We build welding cells for structural steel fabricators, and need a six-axis arc welding arm on a covered floor track. Operators now set up every beam by hand, because no two are alike.

1. We expect to sell 120 a year.
2. The arm travels at least 9.5 m along the track, at 0.6 m/s or more.
3. It reaches at least 1.8 m from its first axis to the wrist centre, and works on both sides of the track.
4. It carries 6 kg of torch and sensors.
5. With track and arm both moving, it returns to a point within ±0.3 mm.
6. It finds the work and its seams by itself, and lets the operator watch the arc.
7. It welds at up to 500 A, water-cooled, from 250 kg wire drums (540 mm across, 752 mm high) set down by hoist.
8. Supply is three-phase 400 V: 4.5 kW for arm and track, and 25 kVA besides for the welding power source.
9. The track is at most 1.25 m wide. Apart from the arm's own reach, nothing leaves a strip 16.5 m long.
10. The whole machine weighs at most 4.5 t. The floor is out of level by up to 8 mm either way.
11. Spatter and grinding dust fall on the track, and people of up to 100 kg step on its covers. Guides and drive must be shielded from both.
12. It runs two shifts a day, with no daily greasing of the track by hand.
13. Stop, reset and teaching are possible from outside the fence. The cell's gates and a collision of the torch also stop it. All axes hold if power fails.

---

**What has to ride along**

The first choice is where the power source and the wire stand. Beside the track, welding lead, water hoses and wire conduit would grow by half the travel, at least 4.75 m, and the conduit would flex on every move. So they ride on the carriage, with the controller. With arm and full drum I estimate 1,300 kg. The motor pays for that, and the wire keeps a short way.

The deck is 20 mm steel plate, 2,530 long. The arm stands at one end, with power source, cabinet, mast and drum behind it. J1 turns 165° each way, so both sides can be worked, and the mast stands in the 30° that are left. The drum goes between four flared stops, 5 mm clear of it.

**A straight 13.8 m**

Travel of 10,630, the deck and about 300 at each end for buffers make a bed of 13,760. I build it from six welded sections, none over 2,400, so each can be faced whole on a 3 m table. Each has two 160 x 120 x 6 tubes. With feet every 1,200, half the carriage's weight at mid-span bends one tube by 6,500 x 1,200³ / (48 x 210,000 x 11.8 million) = 0.09 mm. Feet every 2,400 would give eight times that, about 0.75 mm, and the torch would follow the dips along a seam.

After welding and stress relief, 4 mm are faced off the rail strips and 3 off the rack's angle. The near rail and the racks are pressed against reamed rows of dowels; the far rail is set parallel by the carriage. Jack screws level the feet, and the foot covers' notched slots follow by 10 mm each way.

A ball screw would be the tidy drive, but one of 63 mm, 10 m long and fixed at both ends, whirls near 150 rpm. With a 40 mm lead that is 100 mm/s. I take a module 3 helical rack. Its 20-tooth pinion moves 200 mm a turn, so a 1 kW motor at 5,000 rpm through 25:1 gives 667 mm/s. Rated thrust is about 2,300 N, or 1.8 m/s² on 1,300 kg. The gearbox's 160 N m limits the peak to 5,000 N. The carriage holds ½ x 1,300 x 0.667² = 289 J at full speed, against 320 J in the two buffers at each end. That rests on a guessed mass and leaves out the motor's push, so the buffers must be sized anew from both before release.

Ten size 30 blocks carry the deck on rails 410 apart. J2's peak of 2,500 N m across that width is 6.1 kN; one block is rated at 38.7 kN.

**Covers to be trodden on**

Rails and rack lie under 2 mm covers. Hooked connectors reach from the blocks round the covers' outer lips to the deck, so the covers need no slot over the rails. Posts every 430 mm reach out under the sheet. A 100 kg person at a post's tip bends its 11 x 20 root to 981 x 113 / 403 = 275 MPa. S235 would yield, so the posts are S355.

The cable chain runs in the middle of the bed, away from feet at the sides. The price is an open slot 191 wide between the covers. A foot can drop into it, so before release the chain must move into a walled trough outside the carriage's skirts, where 1,250 - 547 - 460 = 243 mm are free, and the covers must close the middle to a gap too narrow for a foot. Beside the trough the skirts must end above a tread plate that leaves only the connectors a gap, or the 460 - 309 = 151 mm between covers and trough would take a foot as well. Nobody can then step up from that side. Near the left end of travel the loop also runs out through a notch in the end plate, by 1,175 at most.

**The arm, joint by joint**

From J1 the arm goes 180 out, 715 up to J3, then 215 and 1,120 to the wrist centre: 180 + 715 + 1,140 = 2,035 mm. The torch cable could hang outside, but it would catch on flanges and limit J4 and J6. I run it through J4, the forearm and a 40 mm bore in the tool flange.

For the static loads I estimate 30 kg of upper arm, 35 of elbow with feeder, 13 of forearm and 9 of wrist with full payload.

- J1 has no weight to hold. Stretched out, the arm has about 140 kg m², so the peak of 2,300 N m brings it to 170°/s in 0.2 s. A 2.5 kW motor drives a 22:74 spur stage and a hollow cycloidal reducer.
- J2 needs 9.81 x (30 x 0.36 + 35 x 0.76 + 13 x 1.4 + 9 x 2.05) = 730 N m. Motor and 161:1 reducer give 1,000. Nine M12 at 60 kN each, on a 54 mm radius with friction of 0.12, hold 3,500 N m against the peak of 2,500. A torque wrench's scatter of 1.6 could leave 2,190, so they must be tightened by angle, and J3's too.
- J3 needs about 220 N m and has 410 from a 1 kW motor through 164:1.
- J4 needs 17 N m: 15 for the load, centred 250 mm off its axis, and about 2 for the wrist itself. Its strain wave unit, with a 48 mm bore, is rated at 76.
- J5 needs the same 17 and has 22.
- J6 needs 6 N m at 100 mm of offset and has 14, through a belt, three spur gears and a hypoid pair that leaves the flange hollow. The spur gears are case-hardened, since soft teeth would wear sooner.

The elbow's neck alone carries the forearm. At 36 mm behind the corner under J4's motor, I estimate that it would see 150 MPa at J3's peak. That is below the yield of 165, but under repeated load the casting endures only about 60. So the neck is 72 thick there, which adds 2 kg. As a curved bar, 90 wide round the corner's 8.5 mm fillet, it would have 104 MPa from 1,030 N m at 36 thick, and has 35 at 72. By that ratio the peak falls to 150 x 35 / 104 = 50 MPa. A chill in the mould keeps so thick a part sound.

Base and turret are ductile iron: they don't load J2, and their mass sits low. Upper arm, elbow, forearm and wrist are A356-T6. At 120 a year all are sand castings, with draft, cored hollows and about 3 mm of stock where they are machined. Brackets, deck and the track's covers are laser cut, and bent where needed. The elbow's cover and two cable guides are printed in PA12. Flanges and shafts are turned.

**Seeing the seam**

A survey camera looks down from a boom on the turret. A boom on the deck would stand in the turret's sweep. A laser seam sensor and an arc camera sit beside the torch, on phenolic plates that keep welding current out of them. The arc camera's picture goes through the motion computer to the teach pendant, which has a 10-inch screen and stands in a cradle on the stop station.

**Lines**

The chain brings mains, return leads, gas, air, network and stop lines. Its bend is tightest for the 15 mm return leads: 147 / 15 = 9.8 diameters. The hose pack hangs from a spring balancer on the mast. The arm's motor leads climb through J1, and those of J3 to J6 run in a sleeve past J2 and J3. A pump feeds all ten blocks and a felt on the pinion.

**Putting it together**

Bed sections are levelled, bolted and dowelled; then come rails, racks, trays, connectors, covers, deck and drive. The mesh is set by a slotted plate. The arm goes up from the base, each reducer before its motor. The wrist is built on the bench and slipped between the fork's prongs. For service, the covers lift off once their screws are out, the wrist's belts lie under two side covers, and grease plugs serve the gear chambers.

**Against the brief**

1. Volume: the processes suit 120 a year; not costed.
2. Travel 10.63 m, speed 667 mm/s: met.
3. Reach 2,035 mm, both sides: met.
4. Payload 6 kg: met on static torque at every joint, with the load centred within 250 mm of J5 and 100 mm of J6's axis. J5's 5 N m to spare must also bend the torch cable, whose stiffness is to be measured before release.
5. Repeatability: to be tested. I expect ±0.08 from the arm and ±0.1 from the track.
6. Sensors are fitted; seam finding is to be tested. The operator watches the arc on the pendant's screen, outside the fence.
7. 500 A source, torch and drum: met by rating and size.
8. 400 V: met. The 4.5 kW is to be tested, since the seven motors add up to 7.6 kW and rely on not all working hard at once. The cycle's peak must be worked out, and capped by the motion computer.
9. Width 1,094 mm, or up to 1,250 with the chain outside; swept length 13,810 + 1,175 = 14,985 mm: met.
10. Mass 3.5 to 4 t, levelling ±10 mm: met, the mass by estimate.
11. The posts' arms carry a standing person, at 275 MPa of 345; a step that lands with over 1.25 times the weight would bend them, so they must be wider. The far posts' narrow feet on the tubes' 6 mm wall, and the sheet between posts, are to be tested. As a flat strip, the near cover with its guard would see 981 x 430 / 4 / 195 = 540 MPa at mid-span and yield, so it must first be ribbed. Rails and rack lie under covers, but these overhang the rack's teeth by only 6 mm beside the open centre slot, so the shielding from dust is to be tested. Not met for people's feet until that slot is closed, the posts are wider and the near cover is ribbed.
12. Automatic greasing: met. Two-shift life is to be tested, that of the elbow's neck included.
13. Stop, reset and teaching: met, at a station 3.3 m from the track's middle, where the pendant stands plugged in. Gates and collision mount open the same safety relay. Every motor has a spring brake, whose holding is to be tested.

The weak spots are these. The elbow's neck has a thin margin: I estimate 50 MPa at J3's peak, of the 60 or so that the casting endures under repeated load, and a crack would drop forearm and torch. Its full stress must be worked out before release. Only J1 to J3 have hard stops; J4 to J6 need them too, or overtravel could tear their lines. The chain's upper run has nothing under it for 2,465 mm between its fixed end and the glide shelf, so the two trays there need shelves as well.

The model that follows still has the chain in the middle. Please don't release it for building until that and the other faults named above are mended.

design.py (build123d, millimetres) builds the pieces and their assembly, and ends with product, the parts list, where each made piece names the folder of its shop programs. Its other words: bodies: what moves as one, the first standing still; joins: how the copies of a body hold; joints: a tree, each at 0 in the pose drawn; couples: gears, screws, belts and cables; cables: drawn only; order: each copy with the way it comes from, and how far; show: about six seconds of the product at work; stands: false if it is held, hung or bolted down; mounted: what a wall, door or bench holds; yearly: how many are made in a year; spec: the ratings, loads, sizes and flows of such a product; drives: what moves each axis; tools: tool points with their payload. Part 1 of 7:

FILE: design.py
"""Six-axis arc welding arm on a covered floor track. The origin lies on the floor under the arm's first axis."""

import math
from collections import namedtuple
from contextlib import contextmanager
from functools import cache

from build123d import *


X, Y, Z = (1, 0, 0), (0, 1, 0), (0, 0, 1)
NX, NY, NZ = (-1, 0, 0), (0, -1, 0), (0, 0, -1)
SIDES = (-1, 1)
CUT = Mode.SUBTRACT

# Screws are of class 10.9, and go in with medium thread locker.
# ISO metric screws: pitch, clearance hole, socket head's diameter, its key, counterbore
PITCH = {3: 0.5, 4: 0.7, 5: 0.8, 6: 1, 8: 1.25, 10: 1.5, 12: 1.75, 16: 2, 20: 2.5, 22: 1.5, 24: 1.5, 30: 1.5}
CLEARANCE = {3: 3.4, 4: 4.5, 5: 5.5, 6: 6.6, 8: 9, 10: 11, 12: 13.5, 16: 17.5}
HEAD = {3: 5.5, 4: 7, 5: 8.5, 6: 10, 8: 13, 10: 16, 12: 18, 16: 24}
KEY = {3: 2.5, 4: 3, 5: 4, 6: 5, 8: 6, 10: 8, 12: 10, 16: 14}
COUNTERBORE = {3: 6.5, 4: 8, 5: 10, 6: 11, 8: 15, 10: 18, 12: 20, 16: 26}
COUNTERSINK = 2.25  # times the thread, for the head of ISO 10642
BUTTON = {4: (7.6, 2.2, 2.5), 5: (9.5, 2.75, 3), 6: (10.5, 3.3, 4), 8: (14, 4.4, 5)}  # ISO 7380: diameter, height, key
HEXAGON = {4: (7, 2.8, 3.2), 5: (8, 3.5, 4.7), 6: (10, 4, 5.2), 8: (13, 5.3, 6.8), 12: (18, 7.5, 10.8), 16: (24, 10, 14.8), 20: (30, 12.5, 18)}  # across flats, bolt head, nut
PANEL_THREAD, PANEL_HOLE, PANEL_SHANK, PANEL_NUT = 22, 22.3, 13, (27, 5)  # sockets and buttons, IEC 60947-5-1
TIGHT, SNUG = 0.02, 0.01  # taken off a bore for a pressed dowel or bearing, and for a miniature bearing
SLIP, END_FLOAT = 0.01, 0.3  # a deep groove bearing is pressed by one ring only; the other has this play in its seat, and can float so far
EARTH_LUG = (6.4, 12, 1)  # ring lug M6, DIN 46234
LEAD_IN = 0.5  # chamfer at the mouth of every seat
EDGE_BREAK = 0.3  # the cut edges of sheet and plate are brushed to this before bending and coating; they are drawn square
DIAMOND_HEADS, DIAMOND_PLAY = {3: 4, 4: 6, 6: 10, 8: 10, 10: 10, 12: 12}, 0.02  # the relieved length of each diamond pin, which stands out of its seat, and its play
GREASE_PLUG = (8, 8)  # thread and length; a nipple takes its place while the grease is changed

# A machined feature. The tool enters at each of its spots and goes in along way.
Cut = namedtuple("Cut", "kind way spots d depth through sink outline", defaults=(0, 0, False, 0, None))


def drilled(d, depth, way, spots, through=True):
    return Cut("drill", way, spots, d, depth, through)


def passing(m, depth, way, spots, sink=0):
    """Clearance holes for screws of thread m, counterbored sink deep."""
    return Cut("pass", way, spots, m, depth, True, sink)


def countersunk(m, depth, way, spots):
    return Cut("countersunk", way, spots, m, depth, True)


def tapped(m, depth, way, spots, through=False):
    return Cut("tap", way, spots, m, depth, through)


def reamed(d, depth, way, spots, through=False):
    return Cut("ream", way, spots, d, depth, through)


def seat(d, depth, way, spot, through=False):
    """A bored H7 seat with a lead-in."""
    return Cut("seat", way, [spot], d, depth, through)


def recess(d, depth, way, *spots, through=False):
    return Cut("recess", way, list(spots), d, depth, through)


def pocket(circles, depth, way, spot, through=False):
    """A milled pocket with the outline that hull() lays round the circles."""
    return Cut("pocket", way, [spot], 0, depth, through, 0, circles)


def zero_notch(radii, angle, way, level, centre=(0, 0), depth=3):
    """A notch of 6 in the rim of a face. At the joint's zero a gauge key lies in it and in its mate across the joint"""
    circles = [(centre[0] + u, centre[1] + v, 3) for u, v in (polar(r, angle) for r in radii)]
    return pocket(circles, depth, way, point(way, level))


def grease_ports(length, way, spots):
    return [tapped(GREASE_PLUG[0], GREASE_PLUG[1], way, spots), drilled(5, length, way, spots)]


def faced(way, spot):
    """A face milled right across: nothing is left above the spot."""
    return Cut("face", way, [spot])


def point(axis, level, u=0, v=0):
    """The point at level on the x, y or z axis, with u and v on the other two in their order."""
    return (level, u, v) if axis[0] else (u, level, v) if axis[1] else (u, v, level)


def polar(radius, angle):
    return radius * math.cos(math.radians(angle)), radius * math.sin(math.radians(angle))


def evenly(count, start=0):
    return [start + 360 * k / count for k in range(count)]


def ring(axis, level, radius, angles, centre=(0, 0)):
    return [point(axis, level, centre[0] + u, centre[1] + v) for u, v in (polar(radius, a) for a in angles)]


def grid(axis, level, us, vs):
    return [point(axis, level, u, v) for u in us for v in vs]


def pair(half, middle=0):
    return middle - half, middle + half


def oblong(us, vs, r):
    """The four corner circles of a rounded rectangle."""
    return [(us[0] + r, vs[0] + r, r), (us[1] - r, vs[0] + r, r), (us[1] - r, vs[1] - r, r), (us[0] + r, vs[1] - r, r)]


def mirrored(half):
    """A symmetric outline from its right half."""
    return half + [(-u, *rest) for u, *rest in reversed(half)]


# ---------------------------------------------------------------- track
BED_START = -6435  # inner face of the open end plate
SECTION_LONG, SECTION_SHORT = 2400, 1760  # the bed's welded sections, each of which fits the gantry's table whole
SECTIONS = (*[SECTION_LONG] * 5, SECTION_SHORT)
BED_LENGTH = sum(SECTIONS)
BED_END = BED_START + BED_LENGTH
FOOT_FIRST, FOOT_PITCH, FEET_A_SECTION = 225, 1200, 2
FOOT_STATIONS = [FOOT_FIRST + k * FOOT_PITCH for k in range(FEET_A_SECTION)]
TRAVEL, TRAVEL_LEFT = 10630, 5875  # whole stroke, and the part of it that lies left of the carriage

BEAM_W, BEAM_H, BEAM_WALL, BEAM_Y, BEAM_LOW = 120, 160, 6, 205, 68
BEAM_TOP, BEAM_IN, BEAM_OUT = BEAM_LOW + BEAM_H, BEAM_Y - BEAM_W / 2, BEAM_Y + BEAM_W / 2
# Each section is straightened and stress-relieved after welding. Then its rail and rack seats are faced in one clamping, and the rows of dowels that rail and rack are pressed against are reamed in line
STRIP_STOCK, BEARER_STOCK = 4, 3  # faced off
STRIP_W, STRIP_T, DATUM_PIN, RAIL_DATUM_PITCH = 50, 16, (6, 16), 480
RAIL_Z = BEAM_TOP + STRIP_T
RAIL_W, RAIL_H, RAIL_WAIST, RAIL_SINK = 28, 26, 20.5, 12  # profile rail, size 30
RAIL_PITCH = 160  # every second hole of the rail's 80 mm pitch
RAIL_LONG = 4800
RAIL_SHORT = BED_LENGTH - 2 * RAIL_LONG
BUTT_GAP = 0.2
BLOCK_W, BLOCK_H, BLOCK_GAP, BLOCK_L, BLOCK_STEEL, BLOCK_HOLES = 60, 45, 6, 97, 70, 40
BLOCK_TAPS = tapped(8, 13, NZ, grid(Z, BLOCK_H, pair(BLOCK_HOLES / 2), pair(BLOCK_HOLES / 2)))

BEARER_ANGLE, RACK_Z = (130, 75, 12), 292  # the angle under the rack, EN 10056
BEARER_H, BEARER_W, BEARER_T, BEARER_WEB = BEARER_ANGLE[0] - BEARER_STOCK, BEARER_ANGLE[1], BEARER_ANGLE[2] - BEARER_STOCK, BEARER_ANGLE[2]
RACK_SIZE, RACK_LENGTH, RACK_COUNT, RACK_START, RACK_HOLE_PITCH = 29, 1200, 9, 1080, 200
RACK_MODULE, RACK_PITCH, RACK_HELIX, PINION_TEETH = 3, 10, 19.53, 20
PINION_AT, PINION_R = (600, -40), RACK_PITCH * PINION_TEETH / math.tau
RACK_LINE = PINION_AT[1] - PINION_R
RACK_BACK, PINION_Z, PINION_FACE = RACK_LINE + RACK_MODULE - RACK_SIZE, RACK_Z + 2, 26  # the pinion runs clear of the bearer
RACK_SCREW_Y = -15  # from the pitch line
RACK_HOLES = passing(8, RACK_SIZE, NZ, grid(Z, RACK_SIZE, range(RACK_HOLE_PITCH // 2, RACK_LENGTH, RACK_HOLE_PITCH), [RACK_SCREW_Y]), sink=9)

FOOT_PLATE = (200, 1060, 20)
FLOOR_PLATE, JACK_Y, HOLD_X, ANCHOR_X = (310, 130, 20), 465, 60, 125
JACK_L, HOLD_STUD, HOLD_TOP = 80, 100, 102  # a foot can be set 10 up or down, as far as its cover follows
JACK_TAPS = tapped(20, FOOT_PLATE[2], NZ, grid(Z, FOOT_PLATE[2], [0], pair(JACK_Y)), through=True)
HOLD_HOLES = passing(16, FOOT_PLATE[2], NZ, grid(Z, FOOT_PLATE[2], pair(HOLD_X), pair(JACK_Y)))
FOOT_EARTH_TAP = tapped(6, FOOT_PLATE[2], NZ, [(HOLD_X, 0, FOOT_PLATE[2])], through=True)
FLOOR_CUTS = [
    tapped(16, FLOOR_PLATE[2], NZ, grid(Z, FLOOR_PLATE[2], pair(HOLD_X), [0]), through=True),
    passing(16, FLOOR_PLATE[2], NZ, grid(Z, FLOOR_PLATE[2], pair(ANCHOR_X), [0])),  # for the site's chemical anchors
]

TRAY_YS, TRAY_LOW, TRAY_TOP, TRAY_COUNT, TRAY_SCREW_YS = (-76, 129), 220, 262, 8, (-57, 117)
TRAY_LENGTH, TRAY_STATIONS = FOOT_PITCH, (FOOT_FIRST, FOOT_FIRST + 750)
ANCHOR_TRAY, TRAY_OPENING = 3, ((30, 190), (-42, 105))  # the tray that holds the chain's fixed end; the feeds come up through the next
SHELF_TRAYS, SHELF_W, SHELF_FEET, SHELF_TOP = (6, 7), 156, 190, 290  # the upper run glides on these when it is too long to carry itself
CROSS_T, SPLICE_T, CROSS_WINDOW = 10, 20, (120, 60)
CROSS_NOTCH = (-BEAM_IN + BEARER_WEB + 1, RACK_Z - BEARER_H - 1)
CROSS_OUTLINE = [(-BEAM_IN, BEAM_LOW), (BEAM_IN, BEAM_LOW), (BEAM_IN, TRAY_LOW), (CROSS_NOTCH[0], TRAY_LOW), CROSS_NOTCH, (-BEAM_IN, CROSS_NOTCH[1])]
CROSS_TAPS = tapped(5, 12, NZ, grid(Z, TRAY_LOW, [0], TRAY_SCREW_YS))
SPLICE_BOLTS = ((-85, 85), (100, 180))
SPLICE_HOLES = passing(12, SPLICE_T, NX, grid(X, SPLICE_T, *SPLICE_BOLTS))
SPLICE_DOWELS = reamed(10, SPLICE_T, NX, grid(X, SPLICE_T, pair(40), [140]), through=True)

COVER_T, COVER_R, COVER_TOP, COVER_OUT, COVER_LIP, COVER_BEVEL, COVER_COUNT = 2, 2, 327, 309, 254, 24, 8
COVER_LENGTH = BED_LENGTH / COVER_COUNT  # butted lengths
NEAR_COVER_IN, GUARD_YS, FAR_COVER_IN, FAR_COVER_LIP = -80, (-150, -63), 128, 281
# The posts reach out under the covers, so that these bear a step. The connectors pass them at 4 or more
POST_T, POST_REACH, POST_UNDER, POST_IN, POST_TOP = 20, 282, 314, 169, COVER_TOP - COVER_T
NEAR_POST_Y, FAR_POST_Y, NEAR_POST_BOLT, FAR_POST_BOLT = -125, 143, -110, 160
NEAR_POST_OUTLINE = [
    (-100, RACK_Z), (-100, POST_TOP - COVER_T), (GUARD_YS[0] - 1, POST_TOP - COVER_T), (GUARD_YS[0] - 1, POST_TOP), (-POST_REACH, POST_TOP), (-POST_REACH, POST_UNDER),
    (-POST_IN, POST_UNDER, 3), (-POST_IN, 305), (-143, RACK_Z)]
FAR_POST_OUTLINE = [(157, BEAM_TOP), (POST_IN, BEAM_TOP), (POST_IN, POST_UNDER, 3), (POST_REACH, POST_UNDER), (POST_REACH, POST_TOP), (134, POST_TOP), (134, 305), (148, 291), (148, 237)]
NEAR_POST_CUTS = [passing(8, POST_TOP - COVER_T - RACK_Z, NZ, [(0, NEAR_POST_BOLT, POST_TOP - COVER_T)], sink=9), tapped(5, 12, NZ, [(0, NEAR_POST_Y, POST_TOP - COVER_T)])]
FAR_POST_CUTS = [passing(8, POST_TOP - BEAM_TOP, NZ, [(0, FAR_POST_BOLT, POST_TOP)], sink=9), tapped(5, 12, NZ, [(0, FAR_POST_Y, POST_TOP)])]
POSTS_A_COVER = 4
POST_STATIONS = [(k + 0.5) * COVER_LENGTH / POSTS_A_COVER for k in range(POSTS_A_COVER)]
POSTS = [k * COVER_LENGTH + x for k in range(COVER_COUNT) for x in POST_STATIONS]  # from the bed's start
NEAR_COVER_HOLES = passing(5, 2 * COVER_T, NZ, grid(Z, COVER_TOP, POST_STATIONS, [NEAR_POST_Y]))
FAR_COVER_HOLES = passing(5, COVER_T, NZ, grid(Z, COVER_TOP, POST_STATIONS, [FAR_POST_Y]))
TRAY_HOLES = passing(5, COVER_T, NZ, grid(Z, TRAY_LOW + COVER_T, TRAY_STATIONS, TRAY_SCREW_YS))

END_T, END_NOTCH_YS, END_NOTCH_Z = 25, (-66, FAR_COVER_IN), TRAY_LOW + COVER_T
END_HALF = [(502, 20), (502, 110), (461, 153), (COVER_OUT, BEAM_TOP), (COVER_OUT, COVER_TOP - COVER_BEVEL), (COVER_OUT - COVER_BEVEL, COVER_TOP)]
BUFFER_Y, BUFFER_Z, BUFFER_POST, BUFFER = 256, 278, (25, 210), (50, 75)  # diameter and length; two take the 290 J of the carriage at full speed
END_CUTS = [tapped(12, 17, NX, grid(X, 0, *SPLICE_BOLTS)), tapped(12, 17, NX, grid(X, 0, pair(BUFFER_Y), [BUFFER_Z]))]
BUFFER_POST_STUD, BUFFER_STUD = (12, 14), (8, 16)
BUFFER_POST_TAP = tapped(8, 20, NZ, [(0, 0, BUFFER_POST[1])])

FOOT_COVER_W, FOOT_COVER_OUT, FOOT_COVER_TOP, FOOT_COVER_LOW = 340, 547, 150, 2
FOOT_COVER_BEVEL, FOOT_COVER_NOTCH = ((502, FOOT_COVER_TOP), (FOOT_COVER_OUT, 97)), (375, 49, 30)
FOOT_TAB_W, FOOT_TAB_ZS, FOOT_TAB_X, FOOT_TAB_SLOTS = 32, (55, 142), 189, (77, 122)
FOOT_TAB_NOTCHES = (5, 5)  # pitch and count. Each slot is a row of holes that run into each other, so that a cover which is trodden on can't slip on its paint
FOOT_TAB_HOLES = passing(6, COVER_T, Y, grid(Y, -BEAM_OUT - COVER_T, pair(FOOT_TAB_X), FOOT_TAB_SLOTS[1:]))  # the screws stand in the upper slots, which follow the levelling
FOOT_TAB_WASHER = (6.4, 18, 1.6)  # ISO 7093

CHAIN_YS, CHAIN_H, CHAIN_R, CHAIN_WALL = (-45, 105), 65, 135, 6
CHAIN_SHELF, CHAIN_DIVIDERS, CHAIN_DIVIDER_T, CHAIN_LAYERS = (123, 126), (15, 42, 61, 80), 2, (116, 147)  # the shelf's radii in the bend, the dividers' y, and the radii of the two layers of lines
# Over the last 2 m of the stroke the loop carries itself out through the end plate's notch, by 1,175 at most. The cell's fence takes that strip in.
CHAIN_BEND_X, CHAIN_FIXED_X, CHAIN_MOVING_X = -4530, -1700, -470
CHAIN_LOW = TRAY_LOW + COVER_T
CHAIN_TOP = CHAIN_LOW + 2 * CHAIN_R + CHAIN_H
CHAIN_Y = sum(CHAIN_YS) / 2
CHAIN_SCREW_YS, CHAIN_SCREW_X = pair(50, CHAIN_Y), 30  # from the chain's end
CHAIN_ANCHOR_W = 178

# The stop station is anchored to the floor outside the fence, beyond the 2,700 that the torch can reach
STATION_AT, STATION_FOOT, STATION_POST, STATION_BOX = (6950, 3300), (200, 8), (60, 3, 860), (80, 80, 240)
STATION_LEVELS = {"stop": 1050, "reset": 985, "pendant": 910}
PENDANT, CRADLE = (280, 60, 200), (220, 37, 110, 25, 3)  # the cradle's width, half depth, back, lip and thickness
PENDANT_Z = STATION_POST[2] + STATION_BOX[2] + CRADLE[4]
STATION_HOLES = passing(10, STATION_FOOT[1], NZ, grid(Z, STATION_FOOT[1], pair(80), pair(80)))


def beam_taps(side):
    return tapped(FOOT_TAB_HOLES.d, BEAM_WALL, (0, -side, 0), grid(Y, side * BEAM_W / 2, [x + s * FOOT_TAB_X for x in FOOT_STATIONS for s in SIDES], [FOOT_TAB_SLOTS[1] - BEAM_LOW - BEAM_H / 2]), through=True)


def post_stations(length):
    """Where a post stands on any section of this length."""
    starts = [sum(SECTIONS[:k]) for k, section in enumerate(SECTIONS) if section == length]
    return sorted(x - start for start in starts for x in POSTS if 0 < x - start < length)


def beam_post_taps(length):
    return tapped(8, BEAM_WALL, NZ, grid(Z, BEAM_H / 2, post_stations(length), [FAR_POST_BOLT - BEAM_Y]), through=True)


def rail_stations(length):
    return range(RAIL_PITCH // 2, length, RAIL_PITCH)


def strip_taps(length):
    return tapped(8, STRIP_T, NZ, grid(Z, STRIP_T, rail_stations(length), [0]), through=True)


def rail_holes(length):
    return passing(8, RAIL_H, NZ, grid(Z, RAIL_H, rail_stations(length), [0]), sink=RAIL_SINK)


def bearer_taps(length):
    first = (RACK_START + RACK_HOLE_PITCH // 2) % RACK_HOLE_PITCH
    under_rack, under_posts = grid(Z, 0, range(first, length, RACK_HOLE_PITCH), [RACK_LINE + RACK_SCREW_Y + BEAM_IN]), grid(Z, 0, post_stations(length), [NEAR_POST_BOLT + BEAM_IN])
    return tapped(8, BEARER_T, NZ, under_rack + under_posts, through=True)


def rail_datums(length):
    """The near rail leads; the far one is set parallel to it by the carriage."""
    return reamed(DATUM_PIN[0] - TIGHT, 12, NZ, grid(Z, STRIP_T, range(RAIL_PITCH, length, RAIL_DATUM_PITCH), [-(RAIL_W + DATUM_PIN[0]) / 2]))


def rack_datums(length):
    """Two behind each length of rack."""
    pitch = RACK_LENGTH // 2
    return reamed(DATUM_PIN[0] - TIGHT, BEARER_T, NZ, grid(Z, 0, range((RACK_START + pitch // 2) % pitch, length, pitch), [RACK_BACK - DATUM_PIN[0] / 2 + BEAM_IN]), True)


# ---------------------------------------------------------------- carriage
DECK_TOP, DECK_T, DECK_XS, DECK_STEP, DECK_NARROW, DECK_WIDE = 372, 20, (-265, 2265), 760, 365, 457
DECK_LOW = DECK_TOP - DECK_T
DECK_SEAT = DECK_LOW + 2  # the seats for the connectors are milled into its underside, in one plane
SKIRT_T, SKIRT_LOW, SKIRT_SCREW_Z, SKIRT_PLAY = 3, 200, 362, 6
END_SKIRT_YS, STEP_SKIRT_YS = (-340, -110, 110, 340), (390, 435)
FRONT_SKIRT_XS, REAR_SKIRT_XS = (-235, 90, 410, 730), (790, 1270, 1750, 2235)

# The connector reaches from a runner block round the cover's lip to the deck
CONNECTOR_L, CONNECTOR_SEAT, CONNECTOR_ROOF, CONNECTOR_LEG = 100, RAIL_Z + BLOCK_H, 309, (317, 353)
CONNECTOR_HOOK = (270, 299, 216, 246)  # inner and outer face of the leg under the cover; under and upper face of the bridge
CONNECTOR_Y = sum(CONNECTOR_LEG) / 2
CONNECTOR_HOLES = passing(8, CONNECTOR_ROOF - CONNECTOR_SEAT, NZ, grid(Z, CONNECTOR_ROOF, pair(BLOCK_HOLES / 2), pair(BLOCK_HOLES / 2, BEAM_Y)), sink=9)
CONNECTOR_TAPS = tapped(12, 28, NZ, grid(Z, DECK_SEAT, pair(30), [CONNECTOR_Y]))
CONNECTOR_XS = (-195, 125, 765, 1565, 2205)  # riser and wire drum each have two pairs, so that the deck's bending doesn't tilt the blocks
STRIKER_T, STRIKER_SCREWS = 10, ((286, 245), (232, 299))  # takes the whole face of a buffer, ahead of the runner block
STRIKER_OUTLINE = [(222, 252, 2), (262, 252, 4), (274, 235, 2), (CONNECTOR_HOOK[1], 235, 2), (CONNECTOR_HOOK[1], CONNECTOR_ROOF - 16), (CONNECTOR_HOOK[1] - 16, CONNECTOR_ROOF), (222, CONNECTOR_ROOF, 2)]
STRIKER_HOLES = [passing(6, STRIKER_T, (-s, 0, 0), [(s * STRIKER_T / 2, *at) for at in STRIKER_SCREWS]) for s in SIDES]
STRIKER_TAPS = [tapped(6, 12, (-s, 0, 0), [(s * CONNECTOR_L / 2, *at) for at in STRIKER_SCREWS]) for s in SIDES]

DRIVE_PLATE, DRIVE_SLOTS, DRIVE_SLOT_TRAVEL = (120, 220, 15), ((-38, 38), (-85, 85)), 3
GEARBOX_FLANGE, GEARBOX_BOLTS, GEARBOX_PILOT, GEARBOX_NOSE, GEARBOX_L, GEARBOX_RATIO = (110, 10), 46, 80, 46, 82, 25
DRIVE_TOP = DECK_TOP + DRIVE_PLATE[2]
DRIVE_PLATE_HOLES = passing(10, DRIVE_PLATE[2], NZ, grid(Z, DRIVE_PLATE[2], *DRIVE_SLOTS))
DRIVE_PLATE_CUTS = [seat(GEARBOX_PILOT, DRIVE_PLATE[2], NZ, (0, 0, DRIVE_PLATE[2]), True), tapped(8, DRIVE_PLATE[2], NZ, grid(Z, DRIVE_PLATE[2], pair(GEARBOX_BOLTS), pair(GEARBOX_BOLTS)), True)]
PINION_SHAFT, PINION_HUB, PINION_WEB = 22, (36, 18), (8, 12)  # hub's diameter and length; the web's levels above the underside
DRIVE_COVER_XS, DRIVE_COVER_YS, DRIVE_COVER_TOP, DRIVE_COVER_FLANGE, DRIVE_COVER_HOLE = (400, 735), (-348, 130), 445, 22, 112
DRIVE_COVER_HOLES = passing(5, COVER_T, NZ, grid(Z, DECK_TOP + COVER_T, (DRIVE_COVER_XS[0] - 13, DRIVE_COVER_XS[1] + 13), (-280, 100)))
SWITCH, SWITCH_HEAD, SWITCH_Y, OVERRUN = (30, 30, 55), (9, 22), -42, 10  # each looks at the rack's teeth, and opens where they end, this far past the stroke
SWITCH_AT = [(BED_START + RACK_START + TRAVEL_LEFT + OVERRUN, SWITCH_Y), (BED_START + RACK_START + RACK_COUNT * RACK_LENGTH - (TRAVEL - TRAVEL_LEFT) - OVERRUN, SWITCH_Y)]
DECK_EARTH_TAP = tapped(6, DECK_T, NZ, [(778, 20, DECK_TOP)], through=True)
GREASE_AT, DISTRIBUTOR, OUTLET_PITCH = (470, 60), (90, 36, 18), 12  # under the deck; it meters the pump's grease out to ten runner blocks and the pinion
DISTRIBUTOR_TAPS = tapped(4, 10, NZ, grid(Z, 0, pair(36), [0]))
BRUSH_REACH, BRUSH_ANGLE, BRUSH_HOLDER, BRUSH_BITE = 86, -30, (34, 30, DECK_LOW - PINION_Z), 1  # its felt wipes the pinion's teeth
AT_BRUSH = Pos(*PINION_AT, DECK_LOW) * Rot(0, 0, BRUSH_ANGLE) * Pos(-BRUSH_REACH, 0, 0)
SWITCH_TAPS = tapped(4, 10, NZ, grid(Z, 0, [0], pair(10)))

RISER_FOOT, RISER_TUBE, RISER_TOP, BASE_Z, BASE_BOLTS = (500, 550), (300, 10), 400, 645, 165
RISER_PLATE_T, RISER_SHEET = 23, 25  # foot and top are faced after welding
RISER_LOW, RISER_HIGH = DECK_TOP + RISER_PLATE_T, BASE_Z - RISER_PLATE_T
GUSSET_T, GUSSET_Y, GUSSET_FOOT, GUSSET_HEAD, RISER_VENT = 12, 122, 90, 40, 120
RISER_FOOT_HOLES = passing(16, RISER_PLATE_T, NZ, grid(Z, RISER_PLATE_T, pair(215), (-240, -70, 70, 240)))
RISER_TOP_TAPS = tapped(16, RISER_PLATE_T, NZ, grid(Z, RISER_PLATE_T, pair(BASE_BOLTS), pair(BASE_BOLTS)), True)
RISER_DOWEL, RISER_PINS, BASE_PINS = (12, 30), ((215, -155), (-215, 155)), ((120, -BASE_BOLTS), (-120, BASE_BOLTS))  # they tie J1's zero to the track
RISER_FOOT_PINS = reamed(RISER_DOWEL[0], RISER_PLATE_T, Z, [(*at, 0) for at in RISER_PINS], True)
RISER_TOP_PINS = reamed(RISER_DOWEL[0] - TIGHT, RISER_PLATE_T, NZ, [(*at, RISER_PLATE_T) for at in BASE_PINS], True)

TOW_Y, TOW_Z, TOW_PAD, TOW_TUBE, TOW_END = 5, 545, (120, 10), (60, 4), -430
TOW_PAD_HOLES = passing(8, TOW_PAD[1], X, grid(X, -TOW_PAD[1], pair(46), pair(46)))
RISER_TUBE_TAPS = tapped(8, RISER_TUBE[1], X, [(-RISER_TUBE[0] / 2, TOW_Y + y, TOW_Z + z) for _, y, z in TOW_PAD_HOLES.spots], True)
TOW_LENGTH = -RISER_TUBE[0] / 2 - TOW_PAD[1] - TOW_END
TOW_PLATE_T, TOW_PLATE_YS, TOW_PLATE_ZS = 6, (-56, 116), (445, 582)
TOW_WINDOWS = (((-40, 35), (470, 512)), ((42, 104), (470, 550)))  # the chain's lines leave here
TOW_HOOD_T, TOW_HOOD_X, TOW_HOOD_LOW, TOW_HOOD_YS = 3, -625, 452, (-51, 111)
TOW_HOOD_HOLES = passing(6, TOW_HOOD_T, NZ, grid(Z, CHAIN_TOP + TOW_HOOD_T, [CHAIN_MOVING_X - CHAIN_SCREW_X], CHAIN_SCREW_YS))

CLEANER_AT, CLEANER_TILT, CLEANER = (-431, 45, 737), 37, (105, 130, 328)
CLEANER_PLATE_XS, CLEANER_PLATE_YS, CLEANER_PLATE_T, CLEANER_POST, CLEANER_POST_X = (-54, 95), (-90, 80), 8, (40, 4), -395
CLEANER_SCREWS = ((-32, 32), (-2, 48))
CLEANER_HOLES = passing(8, CLEANER_PLATE_T, Z, grid(Z, -CLEANER_PLATE_T, *CLEANER_SCREWS))
CLEANER_TAPS = tapped(8, 16, Z, grid(Z, 0, *CLEANER_SCREWS))
CLEANER_POST_H = CLEANER_AT[2] + (CLEANER_POST_X - CLEANER_AT[0]) * math.tan(math.radians(CLEANER_TILT)) - CLEANER_PLATE_T / math.cos(math.radians(CLEANER_TILT)) - TOW_Z - TOW_TUBE[0] / 2

PUMP_AT, PUMP_TANK = (40, -225, 422), (220, 128, 146)  # the middle of its lower back edge
PUMP_BRACKET_T, PUMP_BRACKET_W, PUMP_BRACKET_TOP, PUMP_BRACKET_FOOT = 5, 200, 690, 50
PUMP_SCREWS = ((-75, -25), (645,))
PUMP_HOLES = passing(6, PUMP_BRACKET_T, NY, grid(Y, PUMP_BRACKET_T, *PUMP_SCREWS))
PUMP_TAPS = tapped(6, 12, NY, grid(Y, 0, PUMP_SCREWS[0], [PUMP_SCREWS[1][0] - PUMP_AT[2]]))
PUMP_FOOT_HOLES = passing(8, PUMP_BRACKET_T, NZ, grid(Z, RISER_LOW + PUMP_BRACKET_T, pair(65), [-30]))
RISER_FOOT_TAPS = tapped(8, 16, NZ, [(PUMP_AT[0] + x, PUMP_AT[1] + y, RISER_PLATE_T) for x, y, _ in PUMP_FOOT_HOLES.spots])

MAST_AT, MAST_TUBE, MAST_FOOT, MAST_TOP = (1540, -128), (80, 4), (180, 15), 2400
MAST_FLANGE, MAST_HEAD, MAST_CAP = (130, 6), (70, 4, 68), (80, 4)
JIB_TUBE, JIB_LENGTH, JIB_Z = (40, 3), 315, 2452
MAST_FOOT_HOLES = passing(12, MAST_FOOT[1], NZ, grid(Z, MAST_FOOT[1], pair(68), pair(68)))
MAST_FLANGE_HOLES = passing(8, MAST_FLANGE[1], NZ, grid(Z, MAST_FLANGE[1], pair(52), pair(52)))
MAST_LENGTH = MAST_TOP - DECK_TOP - MAST_FOOT[1]
HANGER, HANGER_YS = (8, 28, 56), (58, 150)
HANGER_HOLE = passing(6, HANGER[0], X, [(-HANGER[0] / 2, 0, -HANGER[2] + 13)])
REEL_Y, REEL_Z, REEL_D, REEL_W = 112, 2322, 112, 52

DRUM_AT, DRUM_D, DRUM_H, HOOD_H, HOOD_TIP = (1890, 182), 540, 752, 162, 64
DRUM_STOP, DRUM_STOP_ANGLES = (60, 50, 45, 4), (20, 160, 232, 310)  # width, foot, upright, thickness
DRUM_STOP_R, DRUM_STOP_FLARE = DRUM_D / 2 + 5, (30, 30)  # length and angle of the lead-in for a drum on a hoist
DRUM_STOP_HOLES = passing(6, DRUM_STOP[3], NZ, grid(Z, DRUM_STOP[3], [DRUM_STOP_R + 32], pair(16)))

WELDER_AT, WELDER_L, WELDER_W, WELDER_LEVELS = (765, -295, DECK_TOP), 645, 320, (53, 345, 351, 728, 758)  # cooler's bottom and top; source's bottom, shoulder and top
WELDER_LUGS = passing(8, 6, NZ, grid(Z, 6, (110, 520), [WELDER_W / 2 + 5]) + [(WELDER_L + 5, -60, 6)])
COOLER_WATER = grid(X, -6, [105], (105, 141))  # the ends of its couplings for flow and return
COOLER_SCREWS, SOURCE_SCREWS = [(48, 74), (625, 74), (48, 315), (335, 315), (625, 315)], [(48, 368), (335, 368), (625, 368), (52, 573)]  # of the side panels
CLEANER_COVER_SCREWS, CLEANER_LID = [(-22, 296), (34, 200), (-22, 40), (34, 40)], 8
LIFTING_PLUGS = passing(12, DECK_T, NZ, grid(Z, DECK_TOP, (1700, 2195), pair(425)))  # the threads for lifting eyes are closed by screws and washers

CABINET_XS, CABINET_YS, CABINET_ZS, CABINET_T = (800, 1320), (-110, 365), (420, 915), 2
CABINET_FEET = ((850, 1270), (-50, 300))
CABINET_MOUNT = (40, CABINET_ZS[0] - DECK_TOP)


def on_deck(cut, *places):
    """The deck's tapped holes under the clearance holes of what stands on it."""
    spots = [(at * Pos(spot)).position for at in places for spot in cut.spots]
    return tapped(cut.d, DECK_T, NZ, [(round(p.X, 2), round(p.Y, 2), DECK_TOP) for p in spots], through=True)


DRUM_STOPS = [Pos(*DRUM_AT, DECK_TOP) * Rot(0, 0, a) for a in DRUM_STOP_ANGLES]
DECK_HOLES = countersunk(12, DECK_T, NZ, grid(Z, DECK_TOP, [x + spot[0] for x in CONNECTOR_XS for spot in CONNECTOR_TAPS.spots], pair(CONNECTOR_Y)))
UNDER_DECK_UNITS = [*((Pos(*at), SWITCH_TAPS) for at in SWITCH_AT), (AT_BRUSH, SWITCH_TAPS), (Pos(*GREASE_AT), DISTRIBUTOR_TAPS)]
DECK_SWITCH_HOLES = passing(4, DECK_T, NZ, [(*tuple((at * Pos(spot)).position)[:2], DECK_TOP) for at, taps in UNDER_DECK_UNITS for spot in taps.spots])
SKIRT_HOLES = {
    "front": passing(5, SKIRT_T, X, grid(X, DECK_XS[0] - SKIRT_T, END_SKIRT_YS, [SKIRT_SCREW_Z])),
    "rear": passing(5, SKIRT_T, NX, grid(X, DECK_XS[1] + SKIRT_T, END_SKIRT_YS, [SKIRT_SCREW_Z])),
    **{("narrow", s): passing(5, SKIRT_T, (0, -s, 0), grid(Y, s * (DECK_NARROW + SKIRT_T), FRONT_SKIRT_XS, [SKIRT_SCREW_Z])) for s in SIDES},
    **{("wide", s): passing(5, SKIRT_T, (0, -s, 0), grid(Y, s * (DECK_WIDE + SKIRT_T), REAR_SKIRT_XS, [SKIRT_SCREW_Z])) for s in SIDES},
    **{("step", s): passing(5, SKIRT_T, X, grid(X, DECK_STEP - SKIRT_T, [s * y for y in STEP_SKIRT_YS], [SKIRT_SCREW_Z])) for s in SIDES},
}
DECK_CUTS = [
    DECK_HOLES, DECK_SWITCH_HOLES, drilled(8, DECK_T, NZ, [(*at, DECK_TOP) for at in (*SWITCH_AT, GREASE_AT)]), DECK_EARTH_TAP,
    reamed(RISER_DOWEL[0] - TIGHT, DECK_T, NZ, [(*at, DECK_TOP) for at in RISER_PINS], True),
    on_deck(RISER_FOOT_HOLES, Pos()), on_deck(DRIVE_PLATE_HOLES, Pos(*PINION_AT)), on_deck(DRIVE_COVER_HOLES, Pos()), on_deck(MAST_FOOT_HOLES, Pos(*MAST_AT)),
    on_deck(DRUM_STOP_HOLES, *DRUM_STOPS), on_deck(WELDER_LUGS, Pos(WELDER_AT)), on_deck(LIFTING_PLUGS, Pos()), tapped(8, DECK_T, NZ, grid(Z, DECK_TOP, *CABINET_FEET), True),
    *(tapped(5, 12, c.way, [tuple(Vector(p) + Vector(c.way) * SKIRT_T) for p in c.spots]) for c in SKIRT_HOLES.values()),
]
DECK_SEATS = [pocket(oblong(pair(CONNECTOR_L / 2 + 5, x), pair(55, y), 11), DECK_SEAT - DECK_LOW, Z, (x, y, DECK_LOW)) for x in CONNECTOR_XS for y in pair(CONNECTOR_Y)]  # wide enough to slide the deck in
DECK_WINDOW = ((PINION_AT[0], PINION_AT[1] + 10), 88, (0, 14))  # lets the pinion down beside the rack, and into mesh


# ---------------------------------------------------------------- arm: axes
TURRET_Z, SHOULDER_Y, SHOULDER_Z = 800, -180, 1045
UPPER_ARM, ELBOW_OFFSET, FOREARM, FLANGE_OUT = 715, 215, 1120, 107
STOCK = 3  # left on castings where they are machined
CORNERS = evenly(4, 45)
KEY_W, KEY_OUT = 6, 2.8  # parallel key 6 x 6, DIN 6885
RANGES = {"J1": (-265, 65), "J2": (-90, 150), "J3": (-150, 85), "J4": (-170, 170), "J5": (-225, 45), "J6": (-220, 220)}

# Hard stops of J1 to J3: a pressed pin in a polyurethane sleeve meets a cast lug just past each end of the range
STOP_PIN, STOP_SEAT, STOP_PAD, STOP_LUG_R, STOP_OVERRUN = (25, 75), 38, (36, 35), 17, 1


def stop_seat(way, spot, stock=STOCK):
    return [recess(STOP_PAD[0] + 4, stock, way, tuple(Vector(spot) - Vector(way) * stock)), seat(STOP_PIN[0] - 2 * TIGHT, STOP_SEAT, way, spot)]


def stop_lugs(joint, pin, sense, reach):
    """The angles of two lugs, whose round ends lie at reach. The pin (radius, angle) turns past them in this sense."""
    gap = math.degrees(math.acos((pin[0] ** 2 + reach**2 - (STOP_PAD[0] / 2 + STOP_LUG_R) ** 2) / (2 * pin[0] * reach))) + STOP_OVERRUN
    return [pin[1] + sense * (end + s * gap) for s, end in zip(SIDES, RANGES[joint])]


# AC servo motors, by frame; bolts is the radius of the screw circle
Servo = namedtuple("Servo", "frame pilot pilot_l bolts m flange_t shaft shaft_l stator brake encoder grams rating")
SERVO = {
    130: Servo(130, 110, 5, 72.5, 8, 14, 22, 55, 106, 34, 40, 11000, "2.5 kW, 7.96 N m, 400 V 7.5 A, 5,000 rpm at most"),
    80: Servo(80, 70, 3, 45, 6, 8, 19, 35, 125, 35, 30, 3800, "1 kW, 3.18 N m, 400 V 3.5 A, 5,000 rpm at most"),
    60: Servo(60, 50, 3, 35, 5, 7, 14, 30, 72, 33, 23, 1700, "400 W, 1.27 N m, 400 V 1.6 A, 6,000 rpm at most"),
    40: Servo(40, 30, 2.5, 23, 4, 5, 8, 17, 55, 32, 22, 650, "100 W, 0.32 N m, 400 V 0.6 A, 6,000 rpm at most"),
}
FLYING = 60  # frames up to this have flying leads


def shaft_tap(frame):
    """The tapped centre hole in a keyed shaft, DIN 332 DS."""
    s = SERVO[frame]
    return tapped(s.m, {8: 19, 6: 16}[s.m], NZ, [(0, 0, s.shaft_l)])


def servo_holes(frame):
    s = SERVO[frame]
    return passing(s.m, s.flange_t, Z, ring(Z, -s.flange_t, s.bolts, CORNERS))


# Cycloidal reducers of J2 and J3. Levels are x, as built in; the output looks to -x
Cycloid = namedtuple("Cycloid", "face flange rear motor output_d body_d flange_d bolts m out_bolts out_m out_angles dowel dowel_at input_d frame ratio")
J2 = Cycloid(-65, (-35, -15), 10, 90, 140, 160, 190, 87.5, 8, 54, 12, [a + b for a in (90, 210, 330) for b in (-22, 0, 22)], 10, 270, 36, 130, 161)
J3 = Cycloid(-130, (-95, -77), -65, 45, 112, 130, 160, 73, 6, 42, 10, [a + b for a in (0, 180) for b in (-26, 0, 26)], 8, 270, 30, 80, 164)
CASE_ANGLES = evenly(12, 15)
INPUT_END, HUB_PLAY, DRAW_SCREW = 28, 0.01, 80  # from the output's face to the input gear; play of a keyed hub; length of the screw that draws the gear onto the shaft's end


def draw_hole(unit):
    servo, end = SERVO[unit.frame], unit.face + INPUT_END
    solid = unit.motor - servo.shaft_l - end
    return passing(servo.m, solid, X, [(end, 0, 0)], sink=solid + 2 * servo.m + 1 - DRAW_SCREW)


def case_holes(unit):
    return passing(unit.m, unit.flange[1] - unit.flange[0], X, ring(X, unit.flange[0], unit.bolts, CASE_ANGLES))


def output_cuts(unit):
    return [tapped(unit.out_m, 2 * unit.out_m, X, ring(X, unit.face, unit.out_bolts, unit.out_angles)), reamed(unit.dowel, 12, X, ring(X, unit.face, unit.out_bolts, [unit.dowel_at]))]


def reducer_ports(unit, centre=(0, 0)):
    """Grease goes in on one side of the motor, and out on the other."""
    return ring(X, unit.motor, unit.frame / 2 + 8, (0, 180), centre)


def reducer_seat(unit, centre):
    """What the link before the joint has for its reducer and motor."""
    servo, rear = SERVO[unit.frame], (unit.motor + STOCK, *centre)
    return [
        seat(unit.body_d, unit.rear + 4 - unit.flange[1], X, (unit.flange[1], *centre)),
        tapped(unit.m, 2.4 * unit.m, X, ring(X, unit.flange[1], unit.bolts, CASE_ANGLES, centre)),
        recess(1.42 * servo.frame // 2 * 2, STOCK, NX, rear),
        seat(servo.pilot, servo.pilot_l + 3, NX, (unit.motor, *centre)),
        tapped(servo.m, 2.2 * servo.m, NX, ring(X, unit.motor, servo.bolts, CORNERS, centre)),
        *grease_ports(servo.frame / 5 + 18, NX, reducer_ports(unit, centre)),
    ]


# The harness is held by rubber-lined clips, DIN 3016: in the base, on the turret, at both ends of the upper arm, and on the elbow. From the turret to the elbow it lies in a sleeve
SLEEVE_D, BUNDLE_D, CLIP_W, CLIP_WALL, CLIP_TAB, CLIP_SPACER, CLIP_SPACER_LS = 26, 32, 20, 3, (9, 2), (8.4, 16), (6, 42)  # the tab's reach beyond its screw, and its thickness
CLIP_HOLE = passing(8, CLIP_TAB[1], NZ, [(0, 0, CLIP_TAB[1])])


def clip_eye(d=SLEEVE_D):
    """The middle of what a clip holds, from the foot of its screw."""
    return d / 2 + CLIP_WALL + CLIP_TAB[0], 0, d / 2 + CLIP_WALL


# Base, about the first axis, from its underside
BASE_FLANGE, BASE_R, BASE_H, BASE_WALL, BASE_DECK = (400, 27, 40), 186, 155, 15, (50, 75)
BASE_BOX, BASE_BOX_WALL, BASE_WINDOW = (405, 110, 143), 12, ((-84, 84), (14, 129))  # rear face, half width, top
J1_CARRIER, J1_CASE, J1_REGISTER, J1_CASE_BOLTS, J1_CARRIER_BOLTS, J1_RATIO = 200, 290, 248, 135, 70, 36.75
J1_TUBE = (50, 44)
J1_STOP_R, J1_STOP_BOSS = 215, (48, 32)  # the turret's lug meets the pin 4 degrees before the camera or the forearm would meet the mast
J1_STOP = polar(J1_STOP_R, sum(RANGES["J1"]) / 2 + 90)
J1_LUG_W = 2 * round(polar(J1_STOP_R, 180 - (RANGES["J1"][1] - RANGES["J1"][0]) / 2 - STOP_OVERRUN)[1] - STOP_PAD[0] / 2)
J1_NOTCH, J2_NOTCH = ((175, 187), 185), ((103, 114), 150)
BASE_PADS = BASE_BOX[2] - 2  # the level of the spot faces on the box
BASE_EARTH_TAP = tapped(6, BASE_BOX_WALL, NZ, [(360, 60, BASE_PADS)], True)
BASE_HOLES = passing(16, BASE_FLANGE[1] + 1, NZ, grid(Z, BASE_FLANGE[1] + 1, pair(BASE_BOLTS), pair(BASE_BOLTS)), sink=3)
CARRIER_HOLES = passing(12, BASE_DECK[1] - BASE_DECK[0], Z, ring(Z, BASE_DECK[0], J1_CARRIER_BOLTS, evenly(8, 22.5)), sink=2)
CONNECTOR_PLATE, CONNECTOR_PLATE_T, CONNECTOR_PLATE_SCREWS = ((-101, 101), (6, 138)), 3, ((-94, 94), (28, 116))
CONNECTOR_PLATE_HOLES = passing(5, CONNECTOR_PLATE_T, NX, grid(X, BASE_BOX[0] + CONNECTOR_PLATE_T, *CONNECTOR_PLATE_SCREWS))
# Heavy-duty sizes 16B and 10B: the screws' span, and the place. They stand upright, so that their levers swing up and down into free air
BASE_CONNECTORS, LEVERS_W = {"Power connector": (103, (-60, 72)), "Encoder connector": (83, (10, 72))}, 57
SIGNAL_SOCKET, BATTERY_AT, HOOD_L = (65, 94), (59, 50), 98


def connector_holes(span):
    return passing(4, 4 + CONNECTOR_PLATE_T, NZ, grid(Z, 4, pair(16), pair(span / 2)))

BATTERY_HOLES = passing(4, CONNECTOR_PLATE_T, NX, grid(X, BASE_BOX[0] + CONNECTOR_PLATE_T, pair(13, BATTERY_AT[0]), BATTERY_AT[1:]))
BASE_DRAINS = drilled(11, BASE_DECK[1] + 5 - BASE_DECK[0], NZ, ring(Z, BASE_DECK[1] + 5, 145, CORNERS))  # of the well round the reducer
BASE_CLIP_TAP = tapped(CLIP_HOLE.d, 14, Z, [(125, clip_eye(BUNDLE_D)[0], BASE_DECK[0])])
BASE_CUTS = [
    faced(Z, (0, 0, 0)), CARRIER_HOLES, BASE_CLIP_TAP,
    BASE_HOLES, seat(J1_CARRIER, 5, NZ, (0, 0, BASE_DECK[1] + 5)), seat(J1_TUBE[0], BASE_DECK[1] - BASE_DECK[0], NZ, (0, 0, BASE_DECK[1]), True),
    *stop_seat(NZ, (*J1_STOP, BASE_PADS)), zero_notch(*J1_NOTCH, NZ, BASE_H),
    reamed(RISER_DOWEL[0], 14, Z, [(*at, 0) for at in BASE_PINS]),
    recess(20, 3, NZ, (*BASE_EARTH_TAP.spots[0][:2], BASE_PADS + 3)), BASE_EARTH_TAP,
    faced(NX, (BASE_BOX[0], 0, 0)), tapped(5, BASE_BOX_WALL, NX, grid(X, BASE_BOX[0], *CONNECTOR_PLATE_SCREWS), True),
]

# Turret, about the first axis, from TURRET_Z
TURRET_R, TURRET_UNDER, TURRET_RIM, TURRET_DECK, TURRET_CHAMBER, TURRET_UPRIGHT = 185, 3, 30, 65, 32, (-26, 93)
SHOULDER, SHOULDER_R = (SHOULDER_Y, SHOULDER_Z - TURRET_Z), 110
J1_MODULE, J1_PINION_TEETH, J1_WHEEL_TEETH, J1_MOTOR_ANGLE = 2, 22, 74, 70
J1_MOTOR = polar(J1_MODULE * (J1_PINION_TEETH + J1_WHEEL_TEETH) / 2, J1_MOTOR_ANGLE)
J1_PINION_W, J1_PINION_HUB, J1_BACKLASH, J1_PINION_PLAY = 22, (38, 18), 0.1, 0.02
J1_PINION_TAP = tapped(6, 5.3, NX, [(J1_PINION_HUB[0] / 2, 0, J1_PINION_W + J1_PINION_HUB[1] / 2)], True)
J1_SEAL = (J1_TUBE[0], 62, 7)
J1_CASE_ANGLES = (0, 30, 60, 100, 130, 160, 190, 220, 246, 330)
TURRET_HOLES = passing(10, 72 - TURRET_UNDER, NZ, ring(Z, 72, J1_CASE_BOLTS, J1_CASE_ANGLES), sink=72 - TURRET_RIM)
TURRET_RIBS = ((-100, -135, 128), (-150, -92, 118))  # y, the x at which it meets the dome, its height at the upright
TURRET_FLATS = (((-150, 195), (-38, 212)), ((-150, -98), (-112, -10)))
TURRET_POCKET = [(-168, 86, 14), (-86, 86, 14), (-88, 160, 14), (-186, 122, 14)]  # under the motor of J2
TURRET_BACK = ((-95, 122), (60, 196))
BOOM_FOOT_T, BOOM_FOOT_SCREWS = 20, ((112, 165), (-18, 45))
BOOM_FOOT_HOLES = passing(10, BOOM_FOOT_T, NZ, grid(Z, TURRET_DECK + BOOM_FOOT_T, *BOOM_FOOT_SCREWS))
GUARD_X, GUARD_T, GUARD_FOOT, GUARD_FOOT_YS = -56, 4, 44, (8, 72)
GUARD_OUTLINE = [(-76, 74), (GUARD_FOOT_YS[0], 74), (GUARD_FOOT_YS[0], 84), (GUARD_FOOT_YS[1], 84), (GUARD_FOOT_YS[1], 74), (128, 74, 3), (128, 100, 6), (-22, 180, 10), (-76, 135, 10)]
GUARD_HOLES = passing(6, GUARD_T, NZ, grid(Z, TURRET_DECK + GUARD_T, [-87], (24, 56)))
GUARD_CLIP_HOLE = passing(CLIP_HOLE.d, GUARD_T, NX, [(GUARD_X, -16, 160)])
SOCKET_AT, SOCKET_PLATE_T, SOCKET_PLATE_R = (-27, 103), 4, 36
SOCKET_PLATE_HOLES = passing(4, SOCKET_PLATE_T, X, ring(X, GUARD_X - GUARD_T - SOCKET_PLATE_T, SOCKET_PLATE_R, (90, 210, 330), SOCKET_AT))
JUNCTION_BOX = ((48, 96), (-36, -6), (TURRET_DECK, 165))  # where the signal harness branches
JUNCTION_HOLES = passing(4, JUNCTION_BOX[2][1] - TURRET_DECK, NZ, grid(Z, JUNCTION_BOX[2][1], (55, 89), [-28]), sink=90)
BREATHER_AT = (TURRET_BACK[0][0] + 2, 172, 48)
J2_STOP_PIN, J2_STOP_FACE, J2_STOP_BOSS = (130, -95), TURRET_UPRIGHT[0] + STOCK, (24, 22)  # the boss's radius, and how far it reaches toward the motor
J2_STOP = tuple(a + b for a, b in zip(SHOULDER, polar(*J2_STOP_PIN)))
J1_OUTLET = (-103, -12, TURRET_DECK)  # the old grease leaves here
VENT_AT, VENT_HEADING, VENT_RISE = (-52, 110, 27), 112, 17.5  # from the gear chamber to the breather, by which it is also greased
TURRET_VENT = drilled(8, 72, (*polar(polar(1, VENT_RISE)[0], VENT_HEADING), polar(1, VENT_RISE)[1]), [VENT_AT], through=False)
TURRET_CUTS = [
    faced(Z, (0, 0, TURRET_UNDER)), seat(J1_REGISTER, 8, Z, (0, 0, TURRET_UNDER)), recess(J1_REGISTER - 4, TURRET_CHAMBER - 8, Z, (0, 0, TURRET_UNDER + 8)),
    *(pocket(oblong(*flat, 14), 8, NZ, (0, 0, TURRET_DECK + 8)) for flat in TURRET_FLATS), TURRET_HOLES,
    seat(SERVO[130].pilot, 7, NZ, (*J1_MOTOR, TURRET_DECK)), recess(54, 25, NZ, (*J1_MOTOR, TURRET_DECK - 7)),
    seat(J1_SEAL[1], J1_SEAL[2], NZ, (0, 0, TURRET_DECK)), recess(J1_TUBE[0] + 4, 25, NZ, (0, 0, TURRET_DECK - J1_SEAL[2]), through=True),
    tapped(8, 17, NZ, ring(Z, TURRET_DECK, SERVO[130].bolts, [J1_MOTOR_ANGLE + a for a in CORNERS], J1_MOTOR)),
    tapped(10, 20, NZ, grid(Z, TURRET_DECK, *BOOM_FOOT_SCREWS)), tapped(6, 14, NZ, [(x, y, TURRET_DECK) for x, y, _ in GUARD_HOLES.spots]),
    recess(J2.flange_d + 2, J2.flange[1] - TURRET_UPRIGHT[0], X, (TURRET_UPRIGHT[0], *SHOULDER)), *reducer_seat(J2, SHOULDER),
    tapped(4, 12, NZ, [(x, y, TURRET_DECK) for x, y, _ in JUNCTION_HOLES.spots]), recess(28, 3, X, (BREATHER_AT[0] - 3, *BREATHER_AT[1:])), tapped(12, 14, X, [BREATHER_AT]),
    *stop_seat(X, (J2_STOP_FACE, *J2_STOP), STOCK + 1), *grease_ports(TURRET_DECK - TURRET_CHAMBER, NZ, [J1_OUTLET]),
    zero_notch(*J1_NOTCH, Z, TURRET_UNDER), zero_notch(*J2_NOTCH, X, TURRET_UPRIGHT[0], SHOULDER),
]

# Camera boom, in the turret's frame: a straight, two arcs (radius, angle), a straight
BOOM_AT, BOOM_TUBE, BOOM_RISE, BOOM_ARCS, BOOM_END = (325, 50), (90, 50, 3), 385, ((830, 55), (1450, 33)), 90
BOOM_FOOT_OUTLINE = [(98, -32, 6), (372, -12, 10), (372, 112, 10), (275, 112, 10), (180, 59, 30), (98, 59, 6)]
BOOM_TURN = sum(angle for _, angle in BOOM_ARCS)
CAMERA, CAMERA_TAIL, CAMERA_PLATE_T, CAMERA_PLATE_SPAN = (60, 92, 280), 95, 6, (-42, 70)
CAMERA_PLATE_HOLES = passing(6, CAMERA_PLATE_T, X, grid(X, -BOOM_TUBE[1] / 2 - CAMERA_PLATE_T, pair(24), (-22, 50)))
CAMERA_TAPS = tapped(6, 12, X, grid(X, -BOOM_TUBE[1] / 2, pair(24), [50]))


def boom_station(turn):
    """The place at which the boom has bent by turn, with its z along the tube."""
    at = Pos(*BOOM_AT, TURRET_DECK + BOOM_FOOT_T + BOOM_RISE)
    for radius, angle in BOOM_ARCS:
        at = at * Pos(0, -radius, 0) * Rot(min(angle, turn), 0, 0) * Pos(0, radius, 0)
        turn = max(turn - angle, 0)
    return at


BOOM_TIP = boom_station(BOOM_TURN) * Pos(0, 0, BOOM_END)
BOOM_HOLES = passing(6, BOOM_TUBE[2], X, [tuple((BOOM_TIP * Pos(-BOOM_TUBE[1] / 2, y, z)).position) for _, y, z in CAMERA_PLATE_HOLES.spots[::2]])
BOOM_INLET = drilled(20, BOOM_TUBE[2], X, [(BOOM_AT[0] - BOOM_TUBE[1] / 2, BOOM_AT[1], 135)])  # for the camera's cable

# Upper arm, about the second axis: its bowed outline (y, z), and its side view (x, z)
ARM_OUTLINE = [(3, 0, 111), (-567, 450, 700), (2, UPPER_ARM, 82), (-198, 510, -200), (-220, 280, -220)]
ARM_OUTSIDE, ARM_INSIDE, ARM_PARTING, ARM_WALL = -185, -88, -125, 10
ARM_HUBS, ARM_HUB_R, ARM_FLOORS = (-30, -118), 108, (-93, -158)  # at J2 and J3: the inner faces, and the pockets' floors as cast
ARM_SIDE = [(-134, -120), (-68, -120), (-68, 110, 150), (ARM_INSIDE, 260, 300), (ARM_INSIDE, 555, 60), (ARM_HUBS[1] + STOCK, 625, 60), (ARM_HUBS[1] + STOCK, 810), (ARM_OUTSIDE, 810), (ARM_OUTSIDE, 225, 200)]
ARM_ROOM = [(-163, 144), (-83, 144), (ARM_INSIDE - ARM_WALL, 260), (ARM_INSIDE - ARM_WALL, 562), (ARM_OUTSIDE + ARM_WALL, 562), (ARM_OUTSIDE + ARM_WALL, 226)]
ARM_POCKETS = ([(3, 0, 96.5), (92, 117, 10.5), (-8, 117, 10.5)], [(29, 588, 12), (94, 588, 12), (2, UPPER_ARM, 67)])
# The core stands in the windows, and the harness passes. The feeder sweeps the arm's side, so one lies below its reach, and the other runs on as a groove to the hub
ARM_WINDOWS, ARM_WINDOW_R, ARM_GROOVE_FLOOR = ([(52, 195)], [(66, 495), (45, 600)]), 30, -128
J3_STOP_PIN, J3_STOP_EAR = (108, 148), 28
CLAMP_BOSS, CLAMP_BOSS_END = (6, 204, 14), -56  # y, z and radius
# An angle on the boss carries the clip that holds the harness in the middle of the lower window; the next clip lies in the groove
CLIP_BRACKET_T, CLIP_BRACKET_LEG, CLIP_BRACKET_ZS, CLIP_BRACKET_Y = 5, 34, (158, 214), ARM_WINDOWS[0][0][0] - clip_eye()[2]
CLIP_BRACKET_HOLE = passing(6, CLIP_BRACKET_T, NX, [(CLAMP_BOSS_END + CLIP_BRACKET_T, *CLAMP_BOSS[:2])])
CLIP_BRACKET_TAP = tapped(CLIP_HOLE.d, CLIP_BRACKET_T, NY, [(CLAMP_BOSS_END + CLIP_BRACKET_LEG - CLIP_W / 2, CLIP_BRACKET_Y, ARM_WINDOWS[0][0][1] - clip_eye()[0])], True)
GROOVE_CLIP_TAP = tapped(CLIP_HOLE.d, 16, NX, [(ARM_GROOVE_FLOOR, 32, 574)])
J2_LUGS, J2_LUG_RADII, J2_LUG_END = stop_lugs("J2", J2_STOP_PIN, -1, 129), (105, 129), -34
J3_LUGS, J3_LUG_RADII, J3_LUG_XS = stop_lugs("J3", J3_STOP_PIN, 1, 101), (70, 101), (-150, -90)
J3_NOTCH = ((84, 98), J3_LUGS[0])
WASHER_PLATE_T, ARM_SEATS = 5, [floor + STOCK for floor in ARM_FLOORS]  # steel plates spread the load of each three screws over the casting
ARM_HOLES = [passing(u.out_m, u.face - x, X, ring(X, x, u.out_bolts, u.out_angles, (0, z))) for u, x, z in zip((J2, J3), ARM_SEATS, (0, UPPER_ARM))]
ARM_PLATE_SEATS = [pocket([(y, z, cut.d + 1.5) for _, y, z in cut.spots[k:k + 3]], STOCK + 1, X, (cut.spots[0][0] - STOCK - 1, 0, 0)) for cut in ARM_HOLES for k in range(0, len(cut.spots), 3)]
ARM_DOWELS = [reamed(u.dowel - TIGHT, u.face - floor, NX, ring(X, u.face, u.out_bolts, [u.dowel_at], (0, z)), True) for u, floor, z in zip((J2, J3), ARM_FLOORS, (0, UPPER_ARM))]
ARM_PIN_L = 30
ARM_CLAMP_TAPS = [  # left free for the user's own hoses, on both sides
    tapped(6, ARM_WALL + 2, way, [(low, 90, 180), (x, 93, 345), (x, 104, 505)], True) for way, low, x in ((X, -179, ARM_OUTSIDE), (NX, -77, ARM_INSIDE))
]
